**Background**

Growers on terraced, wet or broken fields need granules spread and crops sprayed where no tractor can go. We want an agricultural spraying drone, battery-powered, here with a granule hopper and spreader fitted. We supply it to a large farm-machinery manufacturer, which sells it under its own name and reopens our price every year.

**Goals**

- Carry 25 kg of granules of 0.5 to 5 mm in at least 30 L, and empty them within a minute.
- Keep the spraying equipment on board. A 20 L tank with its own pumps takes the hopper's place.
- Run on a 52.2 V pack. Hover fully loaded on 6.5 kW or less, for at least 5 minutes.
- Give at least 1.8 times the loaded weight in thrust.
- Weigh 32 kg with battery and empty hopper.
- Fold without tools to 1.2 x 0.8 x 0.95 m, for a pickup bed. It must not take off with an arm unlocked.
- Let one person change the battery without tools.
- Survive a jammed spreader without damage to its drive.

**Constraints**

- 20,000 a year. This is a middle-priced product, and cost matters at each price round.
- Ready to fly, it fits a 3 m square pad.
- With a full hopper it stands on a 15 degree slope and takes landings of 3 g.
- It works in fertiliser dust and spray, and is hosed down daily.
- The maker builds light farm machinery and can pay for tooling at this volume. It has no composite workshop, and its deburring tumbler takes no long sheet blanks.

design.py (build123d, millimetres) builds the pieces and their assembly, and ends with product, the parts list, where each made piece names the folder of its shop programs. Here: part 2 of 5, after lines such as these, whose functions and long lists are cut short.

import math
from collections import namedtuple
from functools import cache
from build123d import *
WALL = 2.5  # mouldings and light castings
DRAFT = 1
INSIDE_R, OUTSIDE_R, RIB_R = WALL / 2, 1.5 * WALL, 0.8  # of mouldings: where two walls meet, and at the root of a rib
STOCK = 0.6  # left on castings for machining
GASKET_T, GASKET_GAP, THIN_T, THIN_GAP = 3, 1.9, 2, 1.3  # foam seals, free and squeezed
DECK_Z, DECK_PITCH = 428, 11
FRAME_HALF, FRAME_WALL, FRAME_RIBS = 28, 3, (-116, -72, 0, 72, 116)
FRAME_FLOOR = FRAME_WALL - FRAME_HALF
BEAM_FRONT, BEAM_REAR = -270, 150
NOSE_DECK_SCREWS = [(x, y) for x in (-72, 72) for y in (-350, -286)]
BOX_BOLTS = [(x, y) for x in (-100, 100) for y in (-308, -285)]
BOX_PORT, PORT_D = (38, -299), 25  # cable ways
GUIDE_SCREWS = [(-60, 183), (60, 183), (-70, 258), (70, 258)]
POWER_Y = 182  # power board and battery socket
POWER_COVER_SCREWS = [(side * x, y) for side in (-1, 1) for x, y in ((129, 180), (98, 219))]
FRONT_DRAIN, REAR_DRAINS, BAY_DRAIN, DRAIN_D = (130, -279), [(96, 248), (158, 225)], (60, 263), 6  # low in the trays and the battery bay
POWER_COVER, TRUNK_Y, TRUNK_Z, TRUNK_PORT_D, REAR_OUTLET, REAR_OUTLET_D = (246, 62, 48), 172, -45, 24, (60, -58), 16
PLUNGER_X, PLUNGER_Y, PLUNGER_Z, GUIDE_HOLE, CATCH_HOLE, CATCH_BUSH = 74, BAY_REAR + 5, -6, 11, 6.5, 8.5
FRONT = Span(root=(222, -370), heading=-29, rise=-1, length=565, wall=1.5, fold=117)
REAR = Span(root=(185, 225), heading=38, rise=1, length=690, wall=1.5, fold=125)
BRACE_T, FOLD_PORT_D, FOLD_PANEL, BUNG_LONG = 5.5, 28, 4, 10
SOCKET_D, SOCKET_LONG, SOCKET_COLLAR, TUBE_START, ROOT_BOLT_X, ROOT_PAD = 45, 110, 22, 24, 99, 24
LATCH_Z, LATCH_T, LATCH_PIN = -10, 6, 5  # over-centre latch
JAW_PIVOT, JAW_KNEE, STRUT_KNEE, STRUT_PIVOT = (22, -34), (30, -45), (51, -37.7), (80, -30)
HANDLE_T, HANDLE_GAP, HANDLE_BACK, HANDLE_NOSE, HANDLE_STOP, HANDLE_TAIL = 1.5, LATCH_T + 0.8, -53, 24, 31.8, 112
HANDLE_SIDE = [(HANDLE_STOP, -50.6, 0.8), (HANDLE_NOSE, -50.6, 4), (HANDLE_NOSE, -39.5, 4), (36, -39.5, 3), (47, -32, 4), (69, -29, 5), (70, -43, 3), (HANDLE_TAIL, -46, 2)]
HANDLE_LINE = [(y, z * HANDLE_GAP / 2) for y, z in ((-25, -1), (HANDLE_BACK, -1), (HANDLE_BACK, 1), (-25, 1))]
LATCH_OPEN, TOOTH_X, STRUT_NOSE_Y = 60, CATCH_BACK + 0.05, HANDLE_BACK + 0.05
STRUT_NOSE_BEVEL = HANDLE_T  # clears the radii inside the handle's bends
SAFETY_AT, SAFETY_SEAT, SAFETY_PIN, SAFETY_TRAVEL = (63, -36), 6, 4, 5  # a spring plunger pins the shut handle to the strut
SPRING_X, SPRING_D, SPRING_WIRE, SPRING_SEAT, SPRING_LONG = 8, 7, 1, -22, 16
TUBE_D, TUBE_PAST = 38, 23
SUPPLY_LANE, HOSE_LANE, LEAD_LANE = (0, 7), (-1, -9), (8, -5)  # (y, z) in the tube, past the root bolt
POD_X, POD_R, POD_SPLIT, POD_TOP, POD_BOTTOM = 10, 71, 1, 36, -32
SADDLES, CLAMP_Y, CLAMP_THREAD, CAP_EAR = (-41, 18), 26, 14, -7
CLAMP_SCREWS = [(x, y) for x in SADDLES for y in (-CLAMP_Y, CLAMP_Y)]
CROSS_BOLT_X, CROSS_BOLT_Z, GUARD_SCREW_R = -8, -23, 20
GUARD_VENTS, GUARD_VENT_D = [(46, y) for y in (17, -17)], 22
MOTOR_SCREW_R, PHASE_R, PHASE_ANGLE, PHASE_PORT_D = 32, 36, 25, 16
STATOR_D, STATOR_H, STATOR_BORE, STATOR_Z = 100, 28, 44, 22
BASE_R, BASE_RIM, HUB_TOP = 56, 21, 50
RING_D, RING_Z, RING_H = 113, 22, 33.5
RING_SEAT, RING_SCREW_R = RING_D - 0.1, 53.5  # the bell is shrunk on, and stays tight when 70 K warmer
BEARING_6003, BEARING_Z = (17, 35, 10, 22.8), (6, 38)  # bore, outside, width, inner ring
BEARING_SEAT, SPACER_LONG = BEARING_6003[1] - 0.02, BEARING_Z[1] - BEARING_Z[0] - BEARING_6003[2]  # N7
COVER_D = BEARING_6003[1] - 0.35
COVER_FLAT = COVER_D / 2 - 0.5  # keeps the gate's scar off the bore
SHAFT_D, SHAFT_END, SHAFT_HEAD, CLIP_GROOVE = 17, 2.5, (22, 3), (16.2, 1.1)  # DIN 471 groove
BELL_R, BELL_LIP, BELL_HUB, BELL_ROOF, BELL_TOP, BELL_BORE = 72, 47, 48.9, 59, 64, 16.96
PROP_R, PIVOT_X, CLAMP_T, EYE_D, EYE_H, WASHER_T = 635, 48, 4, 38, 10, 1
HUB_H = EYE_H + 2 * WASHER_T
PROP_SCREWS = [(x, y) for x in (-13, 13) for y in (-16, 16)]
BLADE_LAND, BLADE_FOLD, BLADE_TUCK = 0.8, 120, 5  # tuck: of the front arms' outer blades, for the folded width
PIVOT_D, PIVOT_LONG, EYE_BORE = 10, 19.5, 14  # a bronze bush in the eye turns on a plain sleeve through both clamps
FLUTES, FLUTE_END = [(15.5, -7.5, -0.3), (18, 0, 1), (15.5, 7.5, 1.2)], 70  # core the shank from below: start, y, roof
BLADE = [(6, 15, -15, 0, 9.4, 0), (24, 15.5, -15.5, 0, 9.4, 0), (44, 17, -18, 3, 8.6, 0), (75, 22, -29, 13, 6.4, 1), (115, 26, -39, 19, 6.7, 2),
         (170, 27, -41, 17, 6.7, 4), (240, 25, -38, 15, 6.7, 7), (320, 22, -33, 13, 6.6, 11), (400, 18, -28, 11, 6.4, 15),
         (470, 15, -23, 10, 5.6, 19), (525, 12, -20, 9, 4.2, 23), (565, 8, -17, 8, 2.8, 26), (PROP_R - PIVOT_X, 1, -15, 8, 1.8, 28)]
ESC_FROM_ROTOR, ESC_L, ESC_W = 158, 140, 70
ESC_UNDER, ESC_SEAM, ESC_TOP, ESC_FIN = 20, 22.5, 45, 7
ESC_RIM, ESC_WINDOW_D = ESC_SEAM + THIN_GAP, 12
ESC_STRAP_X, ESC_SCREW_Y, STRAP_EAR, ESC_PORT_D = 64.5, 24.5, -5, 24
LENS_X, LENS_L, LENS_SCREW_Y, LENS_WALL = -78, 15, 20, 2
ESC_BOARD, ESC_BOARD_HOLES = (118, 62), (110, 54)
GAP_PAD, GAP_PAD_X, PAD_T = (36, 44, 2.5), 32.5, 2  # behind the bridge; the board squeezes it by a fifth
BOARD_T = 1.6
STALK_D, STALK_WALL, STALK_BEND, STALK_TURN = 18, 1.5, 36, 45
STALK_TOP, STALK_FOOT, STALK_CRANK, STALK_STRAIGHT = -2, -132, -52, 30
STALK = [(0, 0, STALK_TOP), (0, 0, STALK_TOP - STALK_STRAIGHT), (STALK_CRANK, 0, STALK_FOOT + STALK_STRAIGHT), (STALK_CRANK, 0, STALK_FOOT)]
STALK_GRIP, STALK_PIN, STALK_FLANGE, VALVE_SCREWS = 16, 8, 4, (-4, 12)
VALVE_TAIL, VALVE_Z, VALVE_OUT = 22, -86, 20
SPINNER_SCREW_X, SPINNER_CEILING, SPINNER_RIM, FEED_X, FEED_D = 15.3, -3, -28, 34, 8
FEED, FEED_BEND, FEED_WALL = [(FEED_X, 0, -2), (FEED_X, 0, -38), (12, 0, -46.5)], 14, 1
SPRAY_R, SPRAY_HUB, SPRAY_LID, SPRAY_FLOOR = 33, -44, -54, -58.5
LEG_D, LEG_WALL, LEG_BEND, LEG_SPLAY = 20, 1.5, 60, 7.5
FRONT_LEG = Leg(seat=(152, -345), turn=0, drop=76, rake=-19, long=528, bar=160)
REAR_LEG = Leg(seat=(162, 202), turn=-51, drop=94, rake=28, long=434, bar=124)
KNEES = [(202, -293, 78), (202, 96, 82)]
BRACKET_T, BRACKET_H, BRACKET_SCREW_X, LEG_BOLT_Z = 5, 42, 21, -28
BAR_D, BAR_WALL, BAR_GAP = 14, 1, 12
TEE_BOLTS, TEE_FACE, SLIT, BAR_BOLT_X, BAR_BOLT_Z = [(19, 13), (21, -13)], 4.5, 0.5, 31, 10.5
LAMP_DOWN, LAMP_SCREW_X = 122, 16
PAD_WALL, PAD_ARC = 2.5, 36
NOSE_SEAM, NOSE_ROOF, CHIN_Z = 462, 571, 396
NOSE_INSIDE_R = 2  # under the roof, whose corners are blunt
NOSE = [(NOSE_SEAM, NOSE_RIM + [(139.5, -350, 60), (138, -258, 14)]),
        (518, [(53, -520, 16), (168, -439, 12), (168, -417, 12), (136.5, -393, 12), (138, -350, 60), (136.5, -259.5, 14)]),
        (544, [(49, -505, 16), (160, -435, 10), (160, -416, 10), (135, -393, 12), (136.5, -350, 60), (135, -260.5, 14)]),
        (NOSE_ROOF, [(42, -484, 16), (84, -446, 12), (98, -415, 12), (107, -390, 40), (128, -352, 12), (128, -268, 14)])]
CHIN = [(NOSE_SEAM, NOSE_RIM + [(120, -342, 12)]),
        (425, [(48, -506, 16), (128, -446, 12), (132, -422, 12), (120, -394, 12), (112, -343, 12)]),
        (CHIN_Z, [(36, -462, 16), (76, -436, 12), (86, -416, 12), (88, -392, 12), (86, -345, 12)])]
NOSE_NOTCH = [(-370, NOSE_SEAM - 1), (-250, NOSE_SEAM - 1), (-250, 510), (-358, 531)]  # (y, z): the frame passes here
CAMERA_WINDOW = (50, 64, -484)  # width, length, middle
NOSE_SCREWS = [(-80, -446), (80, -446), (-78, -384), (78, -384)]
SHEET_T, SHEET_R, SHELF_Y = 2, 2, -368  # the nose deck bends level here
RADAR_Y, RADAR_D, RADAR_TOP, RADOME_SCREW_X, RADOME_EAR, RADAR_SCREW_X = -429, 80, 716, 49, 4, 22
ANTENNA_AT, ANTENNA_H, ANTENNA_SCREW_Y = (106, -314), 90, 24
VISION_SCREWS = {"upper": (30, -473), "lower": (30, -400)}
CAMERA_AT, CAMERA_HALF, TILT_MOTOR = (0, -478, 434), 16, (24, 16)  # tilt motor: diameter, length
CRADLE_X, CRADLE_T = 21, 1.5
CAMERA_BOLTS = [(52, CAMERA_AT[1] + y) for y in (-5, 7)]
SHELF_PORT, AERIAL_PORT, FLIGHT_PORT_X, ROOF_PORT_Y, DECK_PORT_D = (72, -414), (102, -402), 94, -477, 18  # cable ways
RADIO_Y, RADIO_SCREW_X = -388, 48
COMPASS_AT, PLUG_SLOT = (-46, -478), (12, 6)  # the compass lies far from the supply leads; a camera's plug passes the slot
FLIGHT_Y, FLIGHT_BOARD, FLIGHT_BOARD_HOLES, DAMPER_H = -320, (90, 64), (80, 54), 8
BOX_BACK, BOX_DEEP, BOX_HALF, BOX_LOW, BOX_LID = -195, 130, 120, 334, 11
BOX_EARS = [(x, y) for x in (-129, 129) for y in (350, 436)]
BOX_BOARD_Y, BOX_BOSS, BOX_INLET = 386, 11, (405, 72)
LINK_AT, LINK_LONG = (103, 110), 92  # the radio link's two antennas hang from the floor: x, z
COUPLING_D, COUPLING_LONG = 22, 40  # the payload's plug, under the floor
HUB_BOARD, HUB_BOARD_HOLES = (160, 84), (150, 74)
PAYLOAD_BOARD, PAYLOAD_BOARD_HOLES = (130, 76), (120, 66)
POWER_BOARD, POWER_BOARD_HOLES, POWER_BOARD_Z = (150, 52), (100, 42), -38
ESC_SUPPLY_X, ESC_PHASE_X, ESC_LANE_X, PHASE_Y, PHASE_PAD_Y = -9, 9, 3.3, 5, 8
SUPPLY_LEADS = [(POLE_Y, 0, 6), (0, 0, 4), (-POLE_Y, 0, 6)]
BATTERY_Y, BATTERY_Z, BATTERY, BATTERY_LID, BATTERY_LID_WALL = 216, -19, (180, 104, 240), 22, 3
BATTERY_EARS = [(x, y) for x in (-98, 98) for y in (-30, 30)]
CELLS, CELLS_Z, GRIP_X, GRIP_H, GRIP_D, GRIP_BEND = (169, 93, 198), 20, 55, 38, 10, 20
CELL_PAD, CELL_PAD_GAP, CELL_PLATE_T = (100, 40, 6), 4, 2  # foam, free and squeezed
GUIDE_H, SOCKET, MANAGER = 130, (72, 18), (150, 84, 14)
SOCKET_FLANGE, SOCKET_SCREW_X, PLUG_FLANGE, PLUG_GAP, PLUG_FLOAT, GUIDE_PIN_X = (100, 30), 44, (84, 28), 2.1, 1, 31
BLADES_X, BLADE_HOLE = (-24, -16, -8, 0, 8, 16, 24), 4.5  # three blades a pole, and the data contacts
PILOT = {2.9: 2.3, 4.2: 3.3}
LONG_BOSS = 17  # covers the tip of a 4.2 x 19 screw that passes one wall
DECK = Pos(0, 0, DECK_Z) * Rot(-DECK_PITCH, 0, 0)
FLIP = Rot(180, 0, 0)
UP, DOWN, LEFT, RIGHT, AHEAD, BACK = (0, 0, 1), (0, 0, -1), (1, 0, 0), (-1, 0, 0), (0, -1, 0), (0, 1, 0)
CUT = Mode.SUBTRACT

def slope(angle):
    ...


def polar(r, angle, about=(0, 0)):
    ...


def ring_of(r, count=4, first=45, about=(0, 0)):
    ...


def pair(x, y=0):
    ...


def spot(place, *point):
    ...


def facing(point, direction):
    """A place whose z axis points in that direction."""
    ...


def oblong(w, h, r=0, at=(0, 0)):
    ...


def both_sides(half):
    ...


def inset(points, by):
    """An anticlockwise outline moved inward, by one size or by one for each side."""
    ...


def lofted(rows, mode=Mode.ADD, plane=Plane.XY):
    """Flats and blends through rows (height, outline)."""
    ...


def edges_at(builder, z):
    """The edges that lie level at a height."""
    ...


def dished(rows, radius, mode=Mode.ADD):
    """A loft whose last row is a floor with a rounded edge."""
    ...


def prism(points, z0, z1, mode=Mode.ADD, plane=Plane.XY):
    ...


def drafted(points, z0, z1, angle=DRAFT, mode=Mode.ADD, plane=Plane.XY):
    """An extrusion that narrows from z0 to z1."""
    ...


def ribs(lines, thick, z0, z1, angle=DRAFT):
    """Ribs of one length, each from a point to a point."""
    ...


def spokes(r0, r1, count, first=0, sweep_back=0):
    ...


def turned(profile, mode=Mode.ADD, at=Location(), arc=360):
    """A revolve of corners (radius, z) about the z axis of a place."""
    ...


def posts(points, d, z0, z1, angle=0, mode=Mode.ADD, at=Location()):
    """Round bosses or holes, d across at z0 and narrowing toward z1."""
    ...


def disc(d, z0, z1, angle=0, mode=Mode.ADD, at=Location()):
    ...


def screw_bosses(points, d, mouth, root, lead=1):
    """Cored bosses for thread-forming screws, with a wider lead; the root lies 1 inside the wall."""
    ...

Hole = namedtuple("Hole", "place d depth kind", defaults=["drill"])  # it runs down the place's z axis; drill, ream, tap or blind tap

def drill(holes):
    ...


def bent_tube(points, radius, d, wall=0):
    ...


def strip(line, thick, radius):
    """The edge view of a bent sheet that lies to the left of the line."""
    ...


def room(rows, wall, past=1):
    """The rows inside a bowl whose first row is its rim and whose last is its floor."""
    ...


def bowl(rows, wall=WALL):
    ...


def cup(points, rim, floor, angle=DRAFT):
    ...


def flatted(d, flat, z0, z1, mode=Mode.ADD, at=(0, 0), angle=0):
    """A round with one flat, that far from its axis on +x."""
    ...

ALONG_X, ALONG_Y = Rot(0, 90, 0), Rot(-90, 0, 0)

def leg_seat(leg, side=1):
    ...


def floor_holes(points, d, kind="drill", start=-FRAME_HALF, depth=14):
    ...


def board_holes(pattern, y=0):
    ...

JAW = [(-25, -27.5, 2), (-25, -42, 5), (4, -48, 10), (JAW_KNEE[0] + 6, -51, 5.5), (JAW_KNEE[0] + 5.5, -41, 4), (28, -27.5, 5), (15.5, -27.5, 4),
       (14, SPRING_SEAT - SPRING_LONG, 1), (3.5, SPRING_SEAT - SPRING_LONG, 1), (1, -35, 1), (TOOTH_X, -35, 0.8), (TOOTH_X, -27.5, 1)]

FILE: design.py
STRUT = [(44, -33.5, 4), (47, -44, 4), (58, -43, 2), (61, STRUT_NOSE_Y, 1), (68, STRUT_NOSE_Y, 1), (72, -38.5, 4), (87, -34, 4), (84.5, -23.2, 4)]


def pin_holes(points):
    return [Hole(Pos(x, y, LATCH_T / 2), LATCH_PIN - 0.02, LATCH_T, "ream") for x, y in points]


def make_latch_jaw():
    """Its tooth wedges behind the frame's catch and draws the fold shut."""
    with BuildPart() as jaw:
        prism(JAW, -LATCH_T / 2, LATCH_T / 2)
        drill(pin_holes([JAW_PIVOT, JAW_KNEE]))
    return jaw.part


def strut_holes():
    return pin_holes([STRUT_PIVOT, STRUT_KNEE]) + [Hole(Pos(*SAFETY_AT, LATCH_T / 2), SAFETY_PIN + 0.3, LATCH_T)]


def make_latch_strut():
    """Its nose seats on the flat of the handle's back and stops it 1 mm past dead centre, where the safety plunger meets its hole."""
    half, bevel = LATCH_T / 2, STRUT_NOSE_BEVEL
    with BuildPart() as strut:
        prism(STRUT, -half, half)
        for side in (1, -1):
            prism([(STRUT_NOSE_Y, side * (half - bevel)), (STRUT_NOSE_Y + bevel, side * half), (STRUT_NOSE_Y, side * half)], STRUT_KNEE[0], STRUT_PIVOT[0], CUT, Plane.YZ)
        drill(strut_holes())
    return strut.part


def handle_holes():
    half = HANDLE_GAP / 2 + HANDLE_T
    return [Hole(Pos(x, y, half), LATCH_PIN + 0.05, 2 * half, "ream") for x, y in (JAW_KNEE, STRUT_KNEE)] + [Hole(Pos(*SAFETY_AT, half), SAFETY_SEAT, 2 * half, "ream")]


def make_latch_handle():
    with BuildPart() as handle:
        prism(strip(HANDLE_LINE, HANDLE_T, HANDLE_T), HANDLE_NOSE, HANDLE_TAIL, plane=Plane.YZ)
        prism(HANDLE_SIDE + [(HANDLE_TAIL, HANDLE_BACK - 5), (HANDLE_STOP, HANDLE_BACK - 5)], -10, 10, Mode.INTERSECT)
        drill(handle_holes())
    return handle.part


def make_latch_spring():
    """A coil, 36 N as fitted, that keeps the latch over centre."""
    return make_ring(SPRING_D - 2 * SPRING_WIRE, SPRING_D, SPRING_LONG)


def tube_holes(span):
    r = TUBE_D / 2
    return [Hole(Pos(ROOT_BOLT_X, r, 0) * ALONG_Y, 5.5, TUBE_D), Hole(Pos(span.length - ESC_FROM_ROTOR, r, 0) * ALONG_Y, ESC_PORT_D, 8),
            Hole(Pos(span.length + CROSS_BOLT_X, 0, r), 4.5, TUBE_D)]


def arm_tube(span):
    """Stock carbon tube, which its supplier cuts and drills."""
    with BuildPart() as tube:
        with BuildSketch(Plane.YZ.offset(TUBE_START)):
            Circle(TUBE_D / 2)
            Circle(TUBE_D / 2 - span.wall, mode=CUT)
        extrude(amount=span.length + TUBE_PAST - TUBE_START)
        drill(tube_holes(span))
    return tube.part


def cable_clamp(span):
    """Grips the leads clear of the root bolt, so that folding neither rubs them on it nor pulls on their solder joints. Slit with a knife to go over them"""
    with BuildPart() as bung:
        disc(TUBE_D - 2 * span.wall + 0.4, 0, BUNG_LONG, DRAFT)
        drafted(oblong(16.4, 6, 2.9, SUPPLY_LANE), 0, BUNG_LONG, -DRAFT, CUT)
        if span is REAR:
            drafted(oblong(4, 8, 1.9, (LEAD_LANE[0], LEAD_LANE[1] - 2)), 0, BUNG_LONG, -DRAFT, CUT)
            posts([HOSE_LANE], 10, 0, BUNG_LONG, -DRAFT, CUT)
    return bung.part


def make_cable_clamp():
    return cable_clamp(REAR)


def make_front_cable_clamp():
    return cable_clamp(FRONT)


def make_front_tube():
    return arm_tube(FRONT)


def make_rear_tube():
    return arm_tube(REAR)


# ---------------------------------------------------------------- motor pod

def mount_profile(wall=0):
    return [(0, POD_SPLIT), (POD_R - wall, POD_SPLIT), (POD_R - 3 - wall, POD_TOP - wall, 19 - wall), (0, POD_TOP - wall)]


def mount_holes():
    return ([Hole(Pos(x, y, POD_SPLIT) * FLIP, 5, CLAMP_THREAD - POD_SPLIT, "tap") for x, y in CLAMP_SCREWS]
            + [Hole(Pos(CROSS_BOLT_X, 0, POD_TOP), 4, POD_TOP - TUBE_D / 2 + 1, "tap")])


def tube_bed(x0, x1, d=TUBE_D):
    disc(d, x0, x1, mode=CUT, at=ALONG_X)


def make_motor_mount(cast=False):
    with BuildPart() as mount:
        turned(mount_profile(), at=Pos(POD_X, 0))
        turned(mount_profile(FRAME_WALL), CUT, Pos(POD_X, 0))
        with BuildPart():  # saddles and bosses under the dome
            ribs([((x, -POD_R), (x, POD_R)) for x in SADDLES], 5, POD_TOP, POD_SPLIT, 1.3)
            posts(CLAMP_SCREWS, 9.6, POD_SPLIT, POD_TOP, -1.3)
            posts([(CROSS_BOLT_X, 0)], 9, TUBE_D / 2 - 2, POD_TOP, -1.5)
            turned(mount_profile(1), Mode.INTERSECT, Pos(POD_X, 0))
        tube_bed(-POD_R, TUBE_PAST)
        posts(CLAMP_SCREWS, 5.4, CLAMP_THREAD, POD_TOP, -1.5, CUT)
        posts(CLAMP_SCREWS, 3.9, POD_SPLIT, CLAMP_THREAD, 1.5, CUT)
        posts(ring_of(MOTOR_SCREW_R, first=0), 5.5, POD_TOP, POD_TOP - 5, -3, CUT)
        posts([polar(PHASE_R, side * PHASE_ANGLE) for side in (1, -1)], PHASE_PORT_D, POD_TOP, POD_TOP - 4, -3, CUT)
        if not cast:
            drill(mount_holes())
    return mount.part


def guard_screws():
    return ring_of(GUARD_SCREW_R, about=(CROSS_BOLT_X, 0))


def cap_holes():
    return [Hole(Pos(x, y, POD_BOTTOM + WALL) * FLIP, 3, 10.5, "blind tap") for x, y in guard_screws()]


def make_mount_cap(cast=False):
    r, (x0, x1) = TUBE_D / 2 + FRAME_WALL, SADDLES
    with BuildPart() as cap:
        disc(2 * r, x0 - 8, x1 + 8, at=ALONG_X)
        drafted(oblong(x1 - x0 + 14, 60, at=((x0 + x1) / 2, 0)), -POD_SPLIT, -r - 1, 1.5, Mode.INTERSECT)
        for x in SADDLES:
            drafted(oblong(13, 2 * CLAMP_Y + 13, 6, (x, 0)), -POD_SPLIT, CAP_EAR, 2)
        posts(guard_screws(), 7, POD_BOTTOM + WALL, -8, -1.5)
        posts([(CROSS_BOLT_X, 0)], 10, CROSS_BOLT_Z, -15, -3)
        tube_bed(x0 - 10, x1 + 10)
        posts(CLAMP_SCREWS, 5.5, CAP_EAR, 0, -2, CUT)
        posts([(CROSS_BOLT_X, 0)], 4.5, CROSS_BOLT_Z, -15, -2, CUT)
        if not cast:
            drill(cap_holes())
    return cap.part


def guard_profile(wall=0):
    return [(0, POD_BOTTOM + wall), (POD_R - 2 - wall, POD_BOTTOM + wall, 26 - wall), (POD_R - wall, POD_SPLIT - 0.5), (0, POD_SPLIT - 0.5)]


def make_motor_guard():
    with BuildPart() as guard:
        turned(guard_profile(), at=Pos(POD_X, 0))
        turned(guard_profile(WALL), CUT, Pos(POD_X, 0))
        prism(guard_notch(), -POD_R, -30, CUT, Plane.YZ)
        posts(guard_screws(), 3.4, POD_BOTTOM, POD_BOTTOM + WALL, mode=CUT)
        posts(GUARD_VENTS, GUARD_VENT_D, POD_BOTTOM, POD_BOTTOM + 7, -2, CUT)  # air inlets; the hose leaves here on the rear arms
    return guard.part


def guard_notch():
    r = TUBE_D / 2 + 0.5
    return both_sides([(r, -r, r - 0.5), (r + 1, POD_SPLIT)])


def base_profile(cast=False):
    s, bore, seat = STOCK * cast, BEARING_SEAT / 2, STATOR_BORE / 2 - 0.02
    shoulder = BEARING_Z[1] + BEARING_6003[2]
    dish = [(44, 0, 6), (BASE_R - 0.5, 11, 6), (BASE_R, BASE_RIM), (BASE_R - WALL, BASE_RIM), (BASE_R - WALL - 0.5, 12, 4), (43, 3, 4), (24, 3, 1), (23.3, STATOR_Z - 1)]
    if cast:
        return [(bore - 0.4, 0), *dish, (23.2, STATOR_Z + s), (seat + 0.4, HUB_TOP), (15, HUB_TOP), (15.2, shoulder - s), (bore - 1.3, shoulder - s)]
    return [(bore + 0.5, 0), *dish, (23.25, STATOR_Z), (seat, STATOR_Z), (seat, HUB_TOP - 0.5), (seat - 0.5, HUB_TOP), (15, HUB_TOP), (15.15, shoulder), (bore, shoulder), (bore, 0.5)]


def base_holes():
    return floor_holes(ring_of(MOTOR_SCREW_R, first=0), 5, "tap", 0, 12)


def make_motor_base(cast=False):
    with BuildPart() as base:
        turned(base_profile(cast))
        ribs(spokes(22, MOTOR_SCREW_R, 4), 3.5, 2, 10, 2)
        posts(ring_of(MOTOR_SCREW_R, first=0), 10.5, 2, 11, 2)
        posts(ring_of(PHASE_R, first=PHASE_ANGLE) + ring_of(PHASE_R, first=-PHASE_ANGLE), PHASE_PORT_D, 0, 6, -3, CUT)  # cooling air and phase leads
        if not cast:
            drill(base_holes())
    return base.part


def bell_profile(cast=False):
    s, bore, seat, ring_top = STOCK * cast, BELL_BORE / 2, RING_SEAT / 2, RING_Z + RING_H
    under, mouth = BELL_ROOF - WALL, [(seat - s, BELL_LIP)] if cast else [(seat, BELL_LIP + 0.5), (seat + 0.5, BELL_LIP)]
    return [(bore - 1.5 * s, BELL_TOP), (bore - s, BELL_HUB - s), (12, BELL_HUB - s), (12.5, BELL_TOP - 4, 1), (26.5, BELL_TOP - 4, 1), (30, under, 1),
            (seat - 6.3, under), (seat - 6 + 0.3 * s, ring_top - s), (seat - 1.4 * s, ring_top - s), *mouth, (seat + 2.8, BELL_LIP),
            (seat + 3.2, under, 1), (BELL_R - WALL - 1, under - 2, 3), (BELL_R - WALL, BELL_LIP), (BELL_R, BELL_LIP),
            (BELL_R - 1, BELL_ROOF - 2.3, 5), (seat + 3, BELL_ROOF, 10), (31.5, BELL_ROOF, 2), (28, BELL_TOP)]


RING_SCREWS = ring_of(RING_SCREW_R, 5, 18)


def bell_holes():
    return [Hole(Pos(x, y, BELL_TOP), 5, 12, "tap") for x, y in PROP_SCREWS] + [Hole(Pos(x, y, BELL_ROOF), 3.4, 4) for x, y in RING_SCREWS]


def make_motor_bell(cast=False):
    with BuildPart() as bell:
        turned(bell_profile(cast))
        posts(PROP_SCREWS, 10.5, BELL_TOP - 3, BELL_TOP - 11, 2)
        posts(PROP_SCREWS, 3.6, BELL_TOP - 11, BELL_TOP - 2, 3, CUT)
        with BuildPart():  # fan ribs under the brim
            ribs(spokes(RING_D / 2 + 2, BELL_R - 1.5, 12), 2.4, BELL_ROOF, BELL_LIP + 1, 2)
            turned([(0, BELL_LIP), (BELL_R - 1, BELL_LIP), (BELL_R - 2.4, BELL_ROOF - 3.6, 3), (RING_D / 2, BELL_ROOF - 0.7), (0, BELL_ROOF - 0.7)], Mode.INTERSECT)
        posts(ring_of(41.5, 10, 0), 16, BELL_ROOF, BELL_ROOF - 3, -3, CUT)  # cooling air leaves here
        if not cast:
            drill(bell_holes())
    return bell.part


def make_motor_shaft():
    r, (head, high), (groove, wide) = SHAFT_D / 2, SHAFT_HEAD, CLIP_GROOVE
    with BuildPart() as shaft:
        turned([(0, SHAFT_END), (r - 0.5, SHAFT_END), (r, SHAFT_END + 0.5), (r, BELL_TOP), (head / 2, BELL_TOP), (head / 2, BELL_TOP + high), (0, BELL_TOP + high)])
        for top in (BEARING_Z[0], BELL_TOP):  # circlip groove, grinding relief
            turned([(groove / 2, top - wide), (r, top - wide), (r, top), (groove / 2, top)], CUT)
    return shaft.part


def make_bearing_spacer():
    return make_ring(BEARING_6003[1] - 4, BEARING_6003[1] - 0.1, SPACER_LONG)


def make_bearing_cover():
    """Shut in between the lower bearing's outer ring and the motor mount."""
    r = COVER_D / 2
    with BuildPart() as cover:
        turned([(0, 0), (r - 0.1, 0), (r, BEARING_Z[0]), (r - 1.7, BEARING_Z[0]), (r - 1.9, 1.6, 0.8), (0, 1.6)])
        drafted(oblong(4, COVER_D, at=(COVER_FLAT + 2, 0)), BEARING_Z[0], 0, -DRAFT, CUT)
    return cover.part


# ---------------------------------------------------------------- propeller

def make_blade_clamp():
    with BuildPart() as clamp:
        prism(both_sides([(20, -27, 20), (PIVOT_X + 19, -16.5, 16), (PIVOT_X + 19, 16.5, 16), (20, 27, 20)]), 0, CLAMP_T)
        disc(SHAFT_HEAD[0] + 0.1, 0, CLAMP_T, mode=CUT)  # centres on the shaft's head
        posts(PROP_SCREWS, 5.5, 0, CLAMP_T, mode=CUT)
        posts(pair(PIVOT_X), PIVOT_D + 0.1, 0, CLAMP_T, mode=CUT)
    return clamp.part

def make_propeller_hub():
    """Keeps the clamps apart; its posts stop the folding blades."""
    with BuildPart() as hub:
        disc(34, 0, HUB_H, 1.5)
        posts(PROP_SCREWS, 11.6, 0, HUB_H, 1.5)
        drafted(oblong(4, 6, at=(17, 0)), 0, 2.5)  # gate pad
        disc(27.5, 0, HUB_H, -2.5, CUT)
        posts(PROP_SCREWS, 5.4, 0, HUB_H, -2, CUT)
    return hub.part


def blade_rows():
    """Two sections between each pair of stations, so that the blade flows through them."""
    between = [[a + (b - a) * share for a, b in zip(*both)] for both in zip(BLADE, BLADE[1:]) for share in (0.25, 0.75)]
    return [BLADE[0], *between[1:-1], BLADE[-1]]


def blade_lines(row, shares):
    """At shares of the chord from the leading edge: the point on the camber line, and half the thickness there."""
    x, lead, trail, pitch, thick, rise = row
    foil, lines = min(pitch / 13, 1) if x < BLADE[4][0] else 1, []  # the oval shank turns into an aerofoil
    for s in shares:
        y, oval = lead + (trail - lead) * s, 2 * math.sqrt(s * (1 - s))
        form = oval + foil * (2.6 * math.sqrt(s) * (1 - s) - oval)
        lines.append((Vector(x, y, rise + y * slope(pitch) + foil * 0.16 * (lead - trail) * s * (1 - s)), (BLADE_LAND + (thick - BLADE_LAND) * form) / 2))
    return lines


CHORD_SHARES = [0, 0.04, 0.12, 0.25, 0.42, 0.6, 0.78, 0.92, 1]


def blade_section(row):
    back, face = ([p + Vector(0, 0, side * half) for p, half in blade_lines(row, CHORD_SHARES)] for side in (1, -1))
    steps = list(range(len(CHORD_SHARES)))
    return Face(Wire([Edge.make_spline(back, parameters=steps), Edge.make_line(back[-1], face[-1]),
                      Edge.make_spline(face[::-1], parameters=steps), Edge.make_line(face[0], back[0])]))


def blade_flutes(hand=1, more=0, mode=CUT):
    for x, y, roof in FLUTES:
        drafted(oblong(FLUTE_END - x + more, 3.6 + more, 1.5, ((x + FLUTE_END) / 2, hand * y)), -EYE_H, roof + more, 2, mode)


@cache
def make_blade_ccw():
    r, half = EYE_D / 2, EYE_H / 2
    with BuildPart() as blade:
        loft([blade_section(row) for row in blade_rows()])
        turned([(0, -half), (r - 0.1, -half), (r, 0), (r - 0.1, half), (0, half)], at=Rot(0, 0, 180))
        disc(EYE_BORE, -half, half, mode=CUT)
        for z in (half, -half):  # the eye is cored from both sides
            posts(ring_of(13, 10, 18), 5.6, z, z * 0.3, 2, CUT)
        blade_flutes()
    return blade.part


def make_blade_cw():
    with BuildPart() as blade:
        add(make_blade_ccw())
        mirror(about=Plane.XZ, mode=Mode.REPLACE)
    return blade.part


# ---------------------------------------------------------------- speed controller

ESC_SCREWS = [(x, y) for x in (-ESC_STRAP_X, ESC_STRAP_X) for y in (-ESC_SCREW_Y, ESC_SCREW_Y)]
ESC_ROWS = cup(oblong(ESC_L, ESC_W, 6), ESC_RIM, ESC_TOP, 2)
LENS_ROWS = cup(oblong(LENS_L, ESC_W - 2, 5, (LENS_X, 0)), ESC_SEAM, ESC_TOP + ESC_FIN - 2)
LENS_SCREWS = [(LENS_X, -LENS_SCREW_Y), (LENS_X, LENS_SCREW_Y)]
ESC_WINDOW = facing((-ESC_L / 2, 0, ESC_SEAM + 11), RIGHT)  # the board's lamps shine into the lens
ESC_PORT_LEADS = [(-ESC_LANE_X, y, d) for y, _, d in SUPPLY_LEADS] + [(ESC_LANE_X, k * PHASE_Y, 4) for k in (-1, 0, 1)]


def esc_case_holes():
    return ([Hole(Pos(x, y, ESC_RIM) * FLIP, 3, 8, "blind tap") for x, y in ESC_SCREWS]
            + [Hole(Pos(x, y, ESC_TOP - WALL - PAD_T) * FLIP, 3, 5.5, "blind tap") for x, y in board_holes(ESC_BOARD_HOLES)]
            + [Hole(ESC_WINDOW, ESC_WINDOW_D, 4)])


def make_controller_case(cast=False):
    with BuildPart() as case:
        bowl(ESC_ROWS)
        ribs([pair(ESC_L / 2 - 6, y) for y in range(-28, 29, 7)], 2.6, ESC_TOP - 1, ESC_TOP + ESC_FIN, 3)
        posts(ESC_SCREWS, 7.4, ESC_RIM, ESC_TOP - 1, -1.5)
        posts(board_holes(ESC_BOARD_HOLES), 7.6, ESC_TOP - 1, ESC_TOP + ESC_FIN, 3)
        posts(board_holes(ESC_BOARD_HOLES), 7, ESC_TOP - 1, ESC_TOP - WALL - PAD_T, 3)
        if not cast:
            drill(esc_case_holes())
    return case.part


def make_controller_saddle():
    x0, x1 = LENS_X - LENS_L / 2, ESC_L / 2
    with BuildPart() as saddle:
        drafted(oblong(x1 - x0, ESC_W, 6, ((x0 + x1) / 2, 0)), ESC_SEAM, ESC_UNDER)
        ribs([ESC_SCREWS[:2], ESC_SCREWS[2:]], 2.6, ESC_UNDER + 1, 1, 0.6)
        ribs([ESC_SCREWS[::2], ESC_SCREWS[1::2]], 2.4, ESC_UNDER + 1, ESC_UNDER - 8)  # keep it flat on the gasket
        posts(ESC_SCREWS, 8, ESC_UNDER + 1, 1, 0.6)
        posts(ESC_SCREWS, 6.5, ESC_SEAM - 1, ESC_RIM, DRAFT)  # the case stops on these
        disc(ESC_PORT_D + 5, ESC_UNDER + 1, 13, DRAFT)  # collar round the cable way
        rim = saddle.faces().filter_by_position(Axis.Z, ESC_UNDER - 0.1, ESC_UNDER + 0.1).wires().sort_by(SortBy.LENGTH)[-1]
        fillet(edges_at(saddle, ESC_UNDER) - rim.edges(), RIB_R)
        tube_bed(x0, x1)
        posts(ESC_SCREWS, 3.3, ESC_RIM, 0, -0.6, CUT)
        posts(LENS_SCREWS, 3.2, ESC_SEAM, ESC_UNDER, mode=CUT)
        disc(ESC_PORT_D, ESC_SEAM, 10, -DRAFT, CUT)
    return saddle.part


def gasket(outside, inside, thick, stops=(), stop_d=0):
    with BuildPart() as foam:
        prism(outside, 0, thick)
        prism(inside, 0, thick, CUT)
        if stops:
            posts(stops, stop_d, 0, thick, mode=CUT)
    return foam.part


def make_controller_gasket():
    return gasket(oblong(ESC_L, ESC_W, 6), oblong(ESC_L - 23, ESC_W - 8, 3), THIN_T, ESC_SCREWS, 6.5)


def strap(tube, screw_y, wide=12):
    """Half a clamp round a tube along x."""
    with BuildPart() as half:
        disc(tube + 6, -wide, wide, at=ALONG_X)
        prism(oblong(2 * wide, 3 * screw_y), STRAP_EAR, 0)
        drafted(oblong(wide, 2 * screw_y + 10, 3), -1, -tube, mode=Mode.INTERSECT)
        tube_bed(-wide, wide, tube)
        posts([(0, -screw_y), (0, screw_y)], 3.4, STRAP_EAR, 0, -1, CUT)
    return half.part


def make_controller_strap():
    return strap(TUBE_D, ESC_SCREW_Y)


def make_lamp_strap():
    return strap(LEG_D, LAMP_SCREW_X, 24)


def make_controller_lens():
    with BuildPart() as lens:
        lofted(LENS_ROWS)
        dished(room(LENS_ROWS, LENS_WALL), LENS_WALL / 2, CUT)
        screw_bosses(LENS_SCREWS, 2.9, ESC_SEAM, LENS_ROWS[1][0] - 1, 10)
    return lens.part


def bare_board(size, pattern, blades=()):
    with BuildPart() as board:
        with BuildSketch():
            Rectangle(*size)
            with GridLocations(*pattern, 2, 2):
                Circle(1.6, mode=CUT)
            for x in blades:
                with Locations((x, 0)):
                    Circle(BLADE_HOLE / 2, mode=CUT)
        extrude(amount=BOARD_T)
    return board.part


def make_controller_board():
    return bare_board(ESC_BOARD, ESC_BOARD_HOLES)


def make_flight_board():
    return bare_board(FLIGHT_BOARD, FLIGHT_BOARD_HOLES)


def make_power_board():
    return bare_board(POWER_BOARD, POWER_BOARD_HOLES, [x for x in BLADES_X if x])


def make_distribution_board():
    return bare_board(HUB_BOARD, HUB_BOARD_HOLES)


def make_payload_board():
    return bare_board(PAYLOAD_BOARD, PAYLOAD_BOARD_HOLES)


# ---------------------------------------------------------------- atomizer

STALK_MIDDLE = Plane(origin=(Vector(STALK[1]) + Vector(STALK[2])) / 2, x_dir=AHEAD, z_dir=Vector(STALK[1]) - Vector(STALK[2])).location
VALVE_OUTLET = STALK_MIDDLE.inverse() * Pos(STALK_CRANK + FEED_X, 0, VALVE_Z) * FLIP


def cross_pin(z, x=0, d=2.98, kind="ream"):
    return [Hole(Pos(x, 13, z) * ALONG_Y, d, 26, kind)]


def stalk_holes():
    return (cross_pin(STALK_TOP - STALK_PIN) + cross_pin(STALK_FOOT + STALK_PIN, STALK_CRANK)
            + [Hole(STALK_MIDDLE * facing((0, -STALK_D / 2, z), AHEAD), d, depth) for d, depth in ((6.2, 3), (3.4, STALK_D)) for z in VALVE_SCREWS])  # the heads pass the near wall


def make_stalk():
    with BuildPart() as stalk:
        bent_tube(STALK, STALK_BEND, STALK_D, STALK_WALL)
        drill(stalk_holes())
    return stalk.part


def stalk_socket_holes():
    return cross_pin(STALK_TOP - STALK_PIN, d=3, kind="drill")


def make_stalk_socket(moulded=False):
    r, end = STALK_D / 2 + 0.03, STALK_TOP - STALK_GRIP
    with BuildPart() as socket:
        turned([(6, 0), (6, STALK_TOP), (r, STALK_TOP), (r + 0.15, end), (r + 2.7, end), (r + 3, -STALK_FLANGE, 1.5), (GUARD_SCREW_R + 4.9, -STALK_FLANGE), (GUARD_SCREW_R + 5, 0)])
        posts(ring_of(GUARD_SCREW_R, first=0), 3.4, 0, -STALK_FLANGE, -1, CUT)
        if not moulded:
            drill(stalk_socket_holes())
    return socket.part


def atomizer_housing_holes():
    return cross_pin(STALK_PIN, d=3, kind="drill")


def make_atomizer_housing(moulded=False):
    r = STALK_D / 2 + 0.03
    with BuildPart() as housing:
        turned([(6, 0), (6, SPINNER_CEILING), (18.6, SPINNER_CEILING), (19, SPINNER_RIM), (21.5, SPINNER_RIM), (21, 0, 2), (r + 3, 0), (r + 2.7, STALK_GRIP), (r + 0.15, STALK_GRIP), (r, 0)])
        ribs(spokes(20, FEED_X, 1), 4, SPINNER_RIM, SPINNER_RIM + 10)
        posts([(FEED_X, 0)], FEED_D + 4.6, SPINNER_RIM, SPINNER_RIM + 10, DRAFT)
        posts([(FEED_X, 0)], FEED_D + 0.1, SPINNER_RIM, SPINNER_RIM + 10, -0.5, CUT)
        posts([(-SPINNER_SCREW_X, 0), (SPINNER_SCREW_X, 0)], 3.4, SPINNER_CEILING, 0, mode=CUT)
        posts(ring_of(SPINNER_SCREW_X, 2, 90), 4.8, SPINNER_CEILING, 0, mode=CUT)  # the motor's lead, left or right
        if not moulded:
            drill(atomizer_housing_holes())
    return housing.part


def make_feed_tube():
    with BuildPart() as tube:
        bent_tube(FEED, FEED_BEND, FEED_D, FEED_WALL)
    return tube.part


def make_spray_disc():
    """Liquid falls on its middle and runs out along the channels between the ribs."""
    top = SPRAY_FLOOR + 2
    with BuildPart() as wheel:
        turned([(0, SPRAY_FLOOR), (SPRAY_R, SPRAY_FLOOR), (SPRAY_R, top - 1), (SPRAY_R - 2, top), (4.8, top, 2), (4.5, SPRAY_HUB), (0, SPRAY_HUB)])
        ribs(spokes(19, SPRAY_R - 2.5, 18), 1.3, top - 0.5, SPRAY_LID)
        flatted(5.3, 2.15, SPRAY_HUB, top, CUT, angle=0.6)
        disc(3.3, SPRAY_FLOOR, top, mode=CUT)
    return wheel.part


def make_spray_disc_lid():
    with BuildPart() as lid:
        turned([(19, SPRAY_LID), (SPRAY_R - 1, SPRAY_LID), (SPRAY_R - 1, SPRAY_LID + 1.5), (21, SPRAY_LID + 1.5, 1), (20.6, SPRAY_LID + 4), (19.2, SPRAY_LID + 4)])
    return lid.part


# ---------------------------------------------------------------- landing gear

def leg_line(leg, down, side=1):
    """A point that far down a leg from its upper bend."""
    splay, rake = math.radians(LEG_SPLAY), math.radians(leg.rake)
    run = Vector(side * math.sin(splay), math.cos(splay) * math.sin(rake), -math.cos(splay) * math.cos(rake))
    return spot(DECK, side * leg.seat[0], leg.seat[1], -leg.drop) + run * down


def loop_corners(side=1):
    ends = [[spot(DECK * leg_seat(leg, side), 0, 0, -BRACKET_T), leg_line(leg, 0, side), leg_line(leg, leg.long, side)] for leg in (FRONT_LEG, REAR_LEG)]
    return ends[0] + [Vector(side * x, y, z) for x, y, z in KNEES] + ends[1][::-1]


def leg_bolt_hole(place=Location()):
    return Hole(place * Pos(0, 14, LEG_BOLT_Z) * ALONG_Y, 4.2, 28)


def loop_holes(side=1):
    return [leg_bolt_hole(DECK * leg_seat(leg, side)) for leg in (FRONT_LEG, REAR_LEG)]


@cache
def make_left_loop():
    with BuildPart() as loop:
        bent_tube(loop_corners(), LEG_BEND, LEG_D, LEG_WALL)
        drill(loop_holes())
    return loop.part


def make_right_loop():
    with BuildPart() as loop:
        add(make_left_loop())
        mirror(about=Plane.YZ, mode=Mode.REPLACE)
    return loop.part


def leg_bracket_holes():
    return [leg_bolt_hole()]


def make_leg_bracket(cast=False):
    r = LEG_D / 2
    with BuildPart() as bracket:
        drafted(both_sides([(8, -15, 12), (BRACKET_SCREW_X + 7, -6, 5), (BRACKET_SCREW_X + 7, 6, 5), (8, 15, 12)]), 0, -BRACKET_T, 2)
        disc(28, -1, -BRACKET_H, DRAFT)
        turned([(0, 0), (r - 3.2, 0), (r - 3, -BRACKET_T), (r - 1.2, -BRACKET_T), (r - 0.3, -BRACKET_H), (0, -BRACKET_H)], CUT)
        posts([(-BRACKET_SCREW_X, 0), (BRACKET_SCREW_X, 0)], 5.5, 0, -BRACKET_T, -3, CUT)
        if not cast:
            disc(LEG_D + 0.2, -BRACKET_T, -BRACKET_H, mode=CUT)
            drill(leg_bracket_holes())
    return bracket.part


def bar_length(leg):
    return round(2 * (leg_line(leg, leg.bar).X - BAR_GAP))


def crossbar_holes(leg):
    return [Hole(Pos(x, y, BAR_D / 2), 4.2, BAR_D) for x, y in pair(leg_line(leg, leg.bar).X - BAR_BOLT_X)]


def crossbar(leg):
    with BuildPart() as bar:
        with BuildSketch(Plane.YZ):
            Circle(BAR_D / 2)
            Circle(BAR_D / 2 - BAR_WALL, mode=CUT)
        extrude(amount=bar_length(leg) / 2, both=True)
        drill(crossbar_holes(leg))
    return bar.part


def make_front_crossbar():
    return crossbar(FRONT_LEG)


def make_rear_crossbar():
    return crossbar(REAR_LEG)


TEE_LEG = Rot(0, 0, -LEG_SPLAY) * ALONG_Y  # the crossbar runs along x, the leg nearly along y


@cache
def make_tee_half():
    with BuildPart() as tee:
        with BuildPart():
            disc(LEG_D + 6, -30, 30, at=TEE_LEG)
            drafted(oblong(40, 50), SLIT, 15, 2, Mode.INTERSECT, Plane(Rot(0, 0, -LEG_SPLAY)))
        with BuildPart():
            disc(BAR_D + 6, 0, 45, at=ALONG_X)
            drafted(oblong(76, 40), SLIT, 15, 2, Mode.INTERSECT)
        drafted([(5, -23), (24, -20, 5), (34, -6), (34, 6), (22, 20, 5), (8, 22)], SLIT, TEE_FACE, 2)  # gussets
        posts([(BAR_BOLT_X, 0)], 9, BAR_BOLT_Z, 5, -3)
        posts([(BAR_BOLT_X, 0)], 4.4, BAR_BOLT_Z, 5, -1, CUT)
        disc(LEG_D, -30, 30, mode=CUT, at=TEE_LEG)
        tube_bed(0, 45, BAR_D)
        posts(TEE_BOLTS, 4.4, SLIT, TEE_FACE, -1, CUT)
    return tee.part


def make_tee_mate():
    with BuildPart() as tee:
        add(make_tee_half())
        mirror(about=Plane.XY, mode=Mode.REPLACE)
    return tee.part


def make_foot_pad():
    """Springs over the tube, under the foot's bend, whose axis is z."""
    with BuildPart() as pad:
        with BuildSketch(Plane.XZ.rotated((0, 0, -PAD_ARC / 2))):
            with Locations((LEG_BEND, 0)):
                Circle(LEG_D / 2 + PAD_WALL)
                Circle(LEG_D / 2, mode=CUT)
                Rectangle(LEG_D, LEG_D - 1.6, align=(Align.MAX, Align.CENTER), mode=CUT)
        revolve(axis=Axis.Z, revolution_arc=PAD_ARC)
    return pad.part


# ---------------------------------------------------------------- nose

NOSE_ROWS, CHIN_ROWS = ([(z, both_sides(half)) for z, half in rows] for rows in (NOSE, CHIN))
SHELF = spot(DECK, 0, SHELF_Y, FRAME_HALF)  # underside of the nose deck at its bend
SHELF_TOP = SHELF.Z + SHEET_T
ANTENNAS = [(side * ANTENNA_AT[0], ANTENNA_AT[1]) for side in (1, -1)]
ANTENNA_SCREWS = [(x, y + k * ANTENNA_SCREW_Y) for x, y in ANTENNAS for k in (-1, 1)]
NOSE_DECK_PLAN = both_sides([(62, -493, 6), (124, -445, 10), (124, -250)])


def make_nose_shell():
    with BuildPart() as shell:
        lofted(NOSE_ROWS)
        dished(room(NOSE_ROWS, WALL), NOSE_INSIDE_R, CUT)
        prism(NOSE_NOTCH, -200, 200, CUT, Plane.YZ)
        screw_bosses(NOSE_SCREWS, 4.2, SHELF_TOP, NOSE_ROOF - WALL + 1, 16)
        roof_screws = ANTENNA_SCREWS + pair(*VISION_SCREWS["upper"])
        posts(roof_screws, 6.4, NOSE_ROOF - 1, NOSE_ROOF - 9, 0.5)
        posts(roof_screws, PILOT[2.9], NOSE_ROOF, NOSE_ROOF - 9, mode=CUT)
        posts([(0, RADAR_Y)], RADAR_D + 4, NOSE_ROOF, NOSE_ROOF - 4, mode=CUT)
        posts(ANTENNAS, 6, NOSE_ROOF, NOSE_ROOF - 4, mode=CUT)  # leads
        prism(oblong(*PLUG_SLOT, 1, (0, ROOF_PORT_Y)), NOSE_ROOF - 4, NOSE_ROOF, CUT)
    return shell.part


def camera_window():
    w, h, y = CAMERA_WINDOW
    return oblong(w, h, 12, (0, y))


def make_chin():
    with BuildPart() as chin:
        lofted(CHIN_ROWS)
        dished(room(CHIN_ROWS, WALL), NOSE_INSIDE_R, CUT)
        with BuildPart():  # screw towers up to the nose deck
            posts(NOSE_SCREWS, 15, SHELF.Z, CHIN_Z, -DRAFT)
            lofted([(SHELF.Z, CHIN_ROWS[0][1])] + room(CHIN_ROWS, 1, 0), Mode.INTERSECT)
        fillet(chin.edges(Select.NEW), INSIDE_R)
        posts(NOSE_SCREWS, 10.6, SHELF.Z - WALL, CHIN_Z - 1, -DRAFT, CUT)
        posts(NOSE_SCREWS, 4.6, SHELF.Z, SHELF.Z - WALL, mode=CUT)
        drafted(camera_window(), CHIN_Z - 1, NOSE_SEAM - 2, mode=CUT)
        posts(pair(*VISION_SCREWS["lower"]), 6.4, CHIN_Z + 1, CHIN_Z + 9, 0.5)
        posts(pair(*VISION_SCREWS["lower"]), PILOT[2.9], CHIN_Z, CHIN_Z + 9, mode=CUT)
        prism(oblong(*PLUG_SLOT, 1, (0, VISION_SCREWS["lower"][1] - 4)), CHIN_Z, CHIN_Z + 4, CUT)
    return chin.part


def nose_deck_holes():
    """(points, diameter) in the level part and, in the deck's coordinates, in the part on the frame."""
    level = [(NOSE_SCREWS + pair(RADOME_SCREW_X, RADAR_Y) + pair(RADAR_SCREW_X, RADAR_Y) + CAMERA_BOLTS, 4.5),
             (pair(RADIO_SCREW_X, RADIO_Y), 3.4), ([(0, RADAR_Y)], 12), (pair(*SHELF_PORT) + pair(*AERIAL_PORT), DECK_PORT_D)]
    return level, [(NOSE_DECK_SCREWS, 4.5), (board_holes(FLIGHT_BOARD_HOLES, FLIGHT_Y), 3.4), (pair(FLIGHT_PORT_X, FLIGHT_Y), DECK_PORT_D)]


def nose_deck_line():
    rear = spot(DECK, 0, BEAM_FRONT - 4, FRAME_HALF)
    return [(-500, SHELF.Z), (SHELF.Y, SHELF.Z), (rear.Y, rear.Z)]


def make_nose_deck():
    with BuildPart() as deck:
        prism(strip(nose_deck_line(), SHEET_T, SHEET_R), -150, 150, plane=Plane.YZ)
        prism(NOSE_DECK_PLAN, 0, RADAR_TOP, Mode.INTERSECT)
        for holes, place in zip(nose_deck_holes(), (Pos(0, 0, SHELF.Z), DECK * Pos(0, 0, FRAME_HALF))):
            for points, d in holes:
                posts(points, d, -1, SHEET_T + 1, mode=CUT, at=place)
    return deck.part


def radome_profile(wall=0):
    r, top = RADAR_D / 2 - wall, RADAR_TOP - SHELF_TOP - wall
    return [(0, 0), (r + 1.6, 0), (r - 1.6, top, 8 - wall), (0, top)]


def make_radome():
    with BuildPart() as dome:
        turned(radome_profile())
        drafted(oblong(2 * RADOME_SCREW_X + 14, 26, 6), 0, RADOME_EAR)
        turned(radome_profile(2), CUT)
        posts(pair(RADOME_SCREW_X), 4.5, 0, RADOME_EAR, mode=CUT)
    return dome.part


def antenna_profile(wall=0):
    return [(0, 0), (19 - wall, 0), (17 - wall, 62 - wall / 2, 4), (12.5 - wall, 69 - wall / 2, 4), (12 - wall, ANTENNA_H - wall, 5 - wall), (0, ANTENNA_H - wall)]


def make_antenna_cap():
    with BuildPart() as cap:
        turned(antenna_profile())
        drafted(oblong(24, 2 * ANTENNA_SCREW_Y + 10, 6), 0, WALL)
        turned(antenna_profile(2), CUT)
        posts([(0, -ANTENNA_SCREW_Y), (0, ANTENNA_SCREW_Y)], 3.2, 0, WALL, mode=CUT)
    return cap.part


BRACKET_X = CRADLE_X + TILT_MOTOR[1]
TILT_SCREWS, CRADLE_SCREWS, CAMERA_SCREWS = pair(8), pair(5), pair(8)
BRACKET_W, BRACKET_FOOT, BRACKET_DROP = 26, 62, 9
BRACKET_TOP, CRADLE_BACK = SHELF.Z - CAMERA_AT[2], CAMERA_HALF + CRADLE_T
BRACKET_LINE = [(BRACKET_FOOT, BRACKET_TOP), (BRACKET_X, BRACKET_TOP), (BRACKET_X, -BRACKET_DROP)]
CRADLE_W, CRADLE_REACH = 16, (-10, -13)
CRADLE_LINE = [(CRADLE_X, CRADLE_REACH[0]), (CRADLE_X, CRADLE_BACK), (CRADLE_REACH[1], CRADLE_BACK)]


def make_camera_bracket():
    """About the camera's axis: hangs from the nose deck and carries the tilt motor."""
    with BuildPart() as bracket:
        prism(strip(BRACKET_LINE, SHEET_T, SHEET_R), -BRACKET_W / 2, BRACKET_W / 2, plane=Plane.XZ)
        posts([(x, y - CAMERA_AT[1]) for x, y in CAMERA_BOLTS], 4.5, BRACKET_TOP - SHEET_T, BRACKET_TOP, mode=CUT)
        posts(TILT_SCREWS, 2.4, BRACKET_X, BRACKET_X + SHEET_T, mode=CUT, at=Plane.YZ.location)
    return bracket.part


def make_camera_cradle():
    with BuildPart() as cradle:
        prism(strip(CRADLE_LINE, CRADLE_T, CRADLE_T), -CRADLE_W / 2, CRADLE_W / 2)
        posts(CRADLE_SCREWS, 2.4, CRADLE_X - CRADLE_T, CRADLE_X, mode=CUT, at=Plane.YZ.location)
        posts(CAMERA_SCREWS, 2.4, CAMERA_HALF, CRADLE_BACK, mode=CUT, at=ALONG_Y)
    return cradle.part


# ---------------------------------------------------------------- electronics box and battery

BOX = Pos(0, BOX_BACK, 0) * Rot(90, 0, 0)


def box_outline(z):
    """Its top wall lies against the frame's sloping floor."""
    top = DECK_Z - FRAME_HALF / math.cos(math.radians(DECK_PITCH)) + (z - BOX_BACK) * slope(DECK_PITCH)
    return both_sides([(BOX_HALF + z * slope(DRAFT), BOX_LOW - z * slope(DRAFT), 10), (BOX_HALF + z * slope(DRAFT), top, 10)])


BOX_ROWS = [(z, box_outline(z)) for z in (BOX_DEEP, 0)]
BOX_SEAM = BOX_DEEP + GASKET_GAP
COVER_ROWS = cup(box_outline(BOX_DEEP), BOX_SEAM, BOX_SEAM + BOX_LID, 3)


def box_flange():
    (x, low, _), (_, top, _) = box_outline(BOX_DEEP)[:2]
    return both_sides([(x + 14, low - 4, 12), (x + 14, top - 23, 6), (x + 1, top - 13, 5), (x + 1, top - 0.6, 9)])


def add_box_flange(builder, face, back):
    """Its root is rounded along the bottom and the sides, up to where it runs out into the wall."""
    corners = box_flange()
    (x, low, radius), (_, run_out, _) = corners[:2]
    drafted(inset(both_sides([(x, low, radius), (x, run_out, radius)]), 1), face, back)
    fillet(edges_at(builder, back).filter_by(lambda edge: edge in builder.edges(Select.NEW)), INSIDE_R)
    drafted(corners, face, back)


def box_floor(x, z):
    return facing((x, BOX_LOW - z * slope(DRAFT), z), (0, -1, -slope(DRAFT)))


BOX_OUTLET, LINK_SEATS = box_floor(0, BOX_INLET[1]), [box_floor(side * LINK_AT[0], LINK_AT[1]) for side in (1, -1)]


def box_holes():
    floor = BOX.inverse() * DECK * Pos(0, 0, -FRAME_HALF)
    return ([Hole(floor * Pos(x, y), 5.5, 3) for x, y in BOX_BOLTS] + [Hole(floor * Pos(x, y), PORT_D, 3) for x, y in pair(*BOX_PORT)]
            + [Hole(box_inlet(side), PORT_D, 3) for side in (1, -1)] + [Hole(BOX_OUTLET, COUPLING_D + 0.5, 3)] + [Hole(seat, 8.2, 3) for seat in LINK_SEATS])


def box_inlet(side):
    y, z = BOX_INLET
    return Pos(side * (BOX_HALF + z * slope(DRAFT)), y, z) * Rot(0, side * (90 + DRAFT), 0)


def make_electronics_box(moulded=False):
    with BuildPart() as box:
        dished(BOX_ROWS, OUTSIDE_R)
        add_box_flange(box, BOX_DEEP, BOX_DEEP - WALL)
        dished(room(BOX_ROWS, WALL), INSIDE_R, CUT)
        posts(BOX_EARS, 8.8, BOX_DEEP - 1, BOX_SEAM - LONG_BOSS, 0.5)
        posts(BOX_EARS, 7, BOX_DEEP - 1, BOX_SEAM, DRAFT)  # the cover stops on these
        posts(BOX_EARS, PILOT[4.2], BOX_DEEP, BOX_SEAM, mode=CUT)
        posts(BOX_EARS, PILOT[4.2], BOX_DEEP, BOX_SEAM - LONG_BOSS, -0.6, CUT)
        screw_bosses(board_holes(HUB_BOARD_HOLES, BOX_BOARD_Y), 2.9, BOX_BOSS, WALL - 1)
        if not moulded:
            drill(box_holes())
    return box.part


def make_box_gasket():
    return gasket(box_flange(), inset(box_outline(BOX_DEEP), 4), GASKET_T, BOX_EARS, 7)


def make_front_cover():
    face = BOX_SEAM + BOX_LID
    with BuildPart() as cover:
        lofted(COVER_ROWS)
        add_box_flange(cover, BOX_SEAM, BOX_SEAM + WALL)
        dished(room(COVER_ROWS, WALL), INSIDE_R, CUT)
        ribs([((x, BOX_LOW + 22), (x, BOX_LOW + 120)) for x in range(-100, 101, 20)], 2, face - 1, face + 3, 3)
        fillet(cover.edges(Select.NEW), RIB_R)
        ribs([pair(BOX_HALF - 4, BOX_LOW + y) for y in (6, 108)], 2.2, face - 1, BOX_SEAM - 14, 0.6)  # keep it flat on the gasket
        fillet(cover.edges(Select.NEW), RIB_R)
        screw_bosses(board_holes(PAYLOAD_BOARD_HOLES, BOX_BOARD_Y), 2.9, BOX_SEAM, face - WALL + 1)
        posts(BOX_EARS, 4.5, BOX_SEAM, BOX_SEAM + WALL, mode=CUT)
    return cover.part


POWER_ROWS = cup(oblong(*POWER_COVER[:2], 8, (0, POWER_Y)), -FRAME_HALF - THIN_GAP, -FRAME_HALF - POWER_COVER[2])


def power_outlets():
    """For the two trunks, and for the leads of the flow meter and the rear radar."""
    wall = lambda size, z: size / 2 + (z - POWER_ROWS[0][0]) * slope(DRAFT)
    x, z = REAR_OUTLET
    return ([Plane((side * wall(POWER_COVER[0], TRUNK_Z), TRUNK_Y, TRUNK_Z), BACK, (side, 0, -slope(DRAFT))).location for side in (1, -1)]
            + [Plane((x, POWER_Y + wall(POWER_COVER[1], z), z), LEFT, (0, 1, -slope(DRAFT))).location])


def power_cover_holes():
    return [Hole(place, d, 3) for place, d in zip(power_outlets(), (TRUNK_PORT_D, TRUNK_PORT_D, REAR_OUTLET_D))]


def make_power_cover(moulded=False):
    rim = POWER_ROWS[0][0]
    with BuildPart() as cover:
        dished(POWER_ROWS, OUTSIDE_R)
        for x, y in POWER_COVER_SCREWS:
            drafted(oblong(12, 10, 3, (x - math.copysign(1.5, x), y)) if y < POWER_Y else oblong(10, 12, 3, (x, y - 1.5)), rim, rim - WALL)
        dished(room(POWER_ROWS, WALL), INSIDE_R, CUT)
        posts(POWER_COVER_SCREWS, 8, rim - 1, -FRAME_HALF, DRAFT)  # it stops on these
        posts(POWER_COVER_SCREWS, 4.5, -FRAME_HALF, rim - WALL, mode=CUT)
        if not moulded:
            drill(power_cover_holes())
    return cover.part


def make_power_gasket():
    w, h = POWER_COVER[:2]
    return gasket(oblong(w + 3, h, 8), oblong(w - 5, h - 8, 4), THIN_T)


def make_socket_gasket():
    """Between the battery socket's flange and the frame, so that nothing runs from the bay onto the power board."""
    return gasket(oblong(*SOCKET_FLANGE, 4), oblong(*SOCKET, 2), GASKET_T, pair(SOCKET_SCREW_X), 6)


def make_plug_gasket():
    """Sticks on both faces: it seals the pack, and shears as the plug floats."""
    return gasket(oblong(*PLUG_FLANGE, 2), oblong(*SOCKET, 2), GASKET_T)

def battery_outline(z, more=0):
    """At a height above the battery's bottom."""
    grow = more + z * slope(0.6)
    return oblong(BATTERY[0] + 2 * grow, BATTERY[1] + 2 * grow, 9 + grow)


GUIDE_FLOOR = FRAME_FLOOR - BATTERY_Z
GUIDE_ROWS = [(z, battery_outline(z, WALL + 0.3)) for z in (GUIDE_FLOOR + GUIDE_H, GUIDE_FLOOR)]
BATTERY_ROWS = [(z, battery_outline(z)) for z in (BATTERY[2], 0)]
BATTERY_LID_ROWS = cup(battery_outline(BATTERY[2]), BATTERY[2] + THIN_GAP, BATTERY[2] + BATTERY_LID, 8)
SOCKET_AT = (0, POWER_Y - BATTERY_Y)
BUTTON_AT = (0, 28)
MANAGER_TOP = CELLS_Z + CELLS[2] + MANAGER[2]


def plunger_hole(d):
    return [Hole(facing((PLUNGER_X, BATTERY[1] / 2 + 4, PLUNGER_Z - BATTERY_Z), BACK), d, 7)]


def make_battery_guide(moulded=False):
    with BuildPart() as guide:
        dished(GUIDE_ROWS, OUTSIDE_R)
        dished(room(GUIDE_ROWS, WALL), INSIDE_R, CUT)
        ribs([((x, -46), (x, 46)) for x in (-80, -52, 52, 80)], 2, GUIDE_FLOOR + 1, 0)  # the battery stands on these, clear of the screws
        fillet(guide.edges(Select.NEW), RIB_R)
        prism(oblong(SOCKET[0] + 4, SOCKET[1] + 4, 3, SOCKET_AT), GUIDE_FLOOR, 0, CUT)
        for points, d in ((GUIDE_SCREWS, 4.5), (pair(SOCKET_SCREW_X, POWER_Y), 3.4), (pair(*BAY_DRAIN), DRAIN_D)):
            posts([(x, y - BATTERY_Y) for x, y in points], d, GUIDE_FLOOR, 0, mode=CUT)
        if not moulded:
            drill(plunger_hole(GUIDE_HOLE))
    return guide.part


def make_battery_case(moulded=False):
    top = BATTERY[2]
    with BuildPart() as case:
        dished(BATTERY_ROWS, OUTSIDE_R)
        for y in (-30, 30):
            drafted(oblong(2 * BATTERY_EARS[-1][0] + 10, 12, 4, (0, y)), top, top - WALL)
        dished(room(BATTERY_ROWS, WALL), INSIDE_R, CUT)
        posts(BATTERY_EARS, 6.4, top - 1, top - 9, 0.5)
        posts(BATTERY_EARS, PILOT[2.9], top, top - 9, mode=CUT)
        for lines in ([pair(CELLS[0] / 2, y) for y in (-16, 2, 20, 38)], [((x - 14, -38), (x + 14, -38)) for x in (-64, 64)]):
            ribs(lines, 2, 1, CELLS_Z - CELL_PLATE_T, 0.6)  # the cells' plate lies on these, above the plug
            fillet(case.edges(Select.NEW), RIB_R)
        prism(inset(oblong(*SOCKET, 2, SOCKET_AT), -PLUG_FLOAT), 0, WALL, CUT)
        if not moulded:
            drill(plunger_hole(CATCH_BUSH))
    return case.part
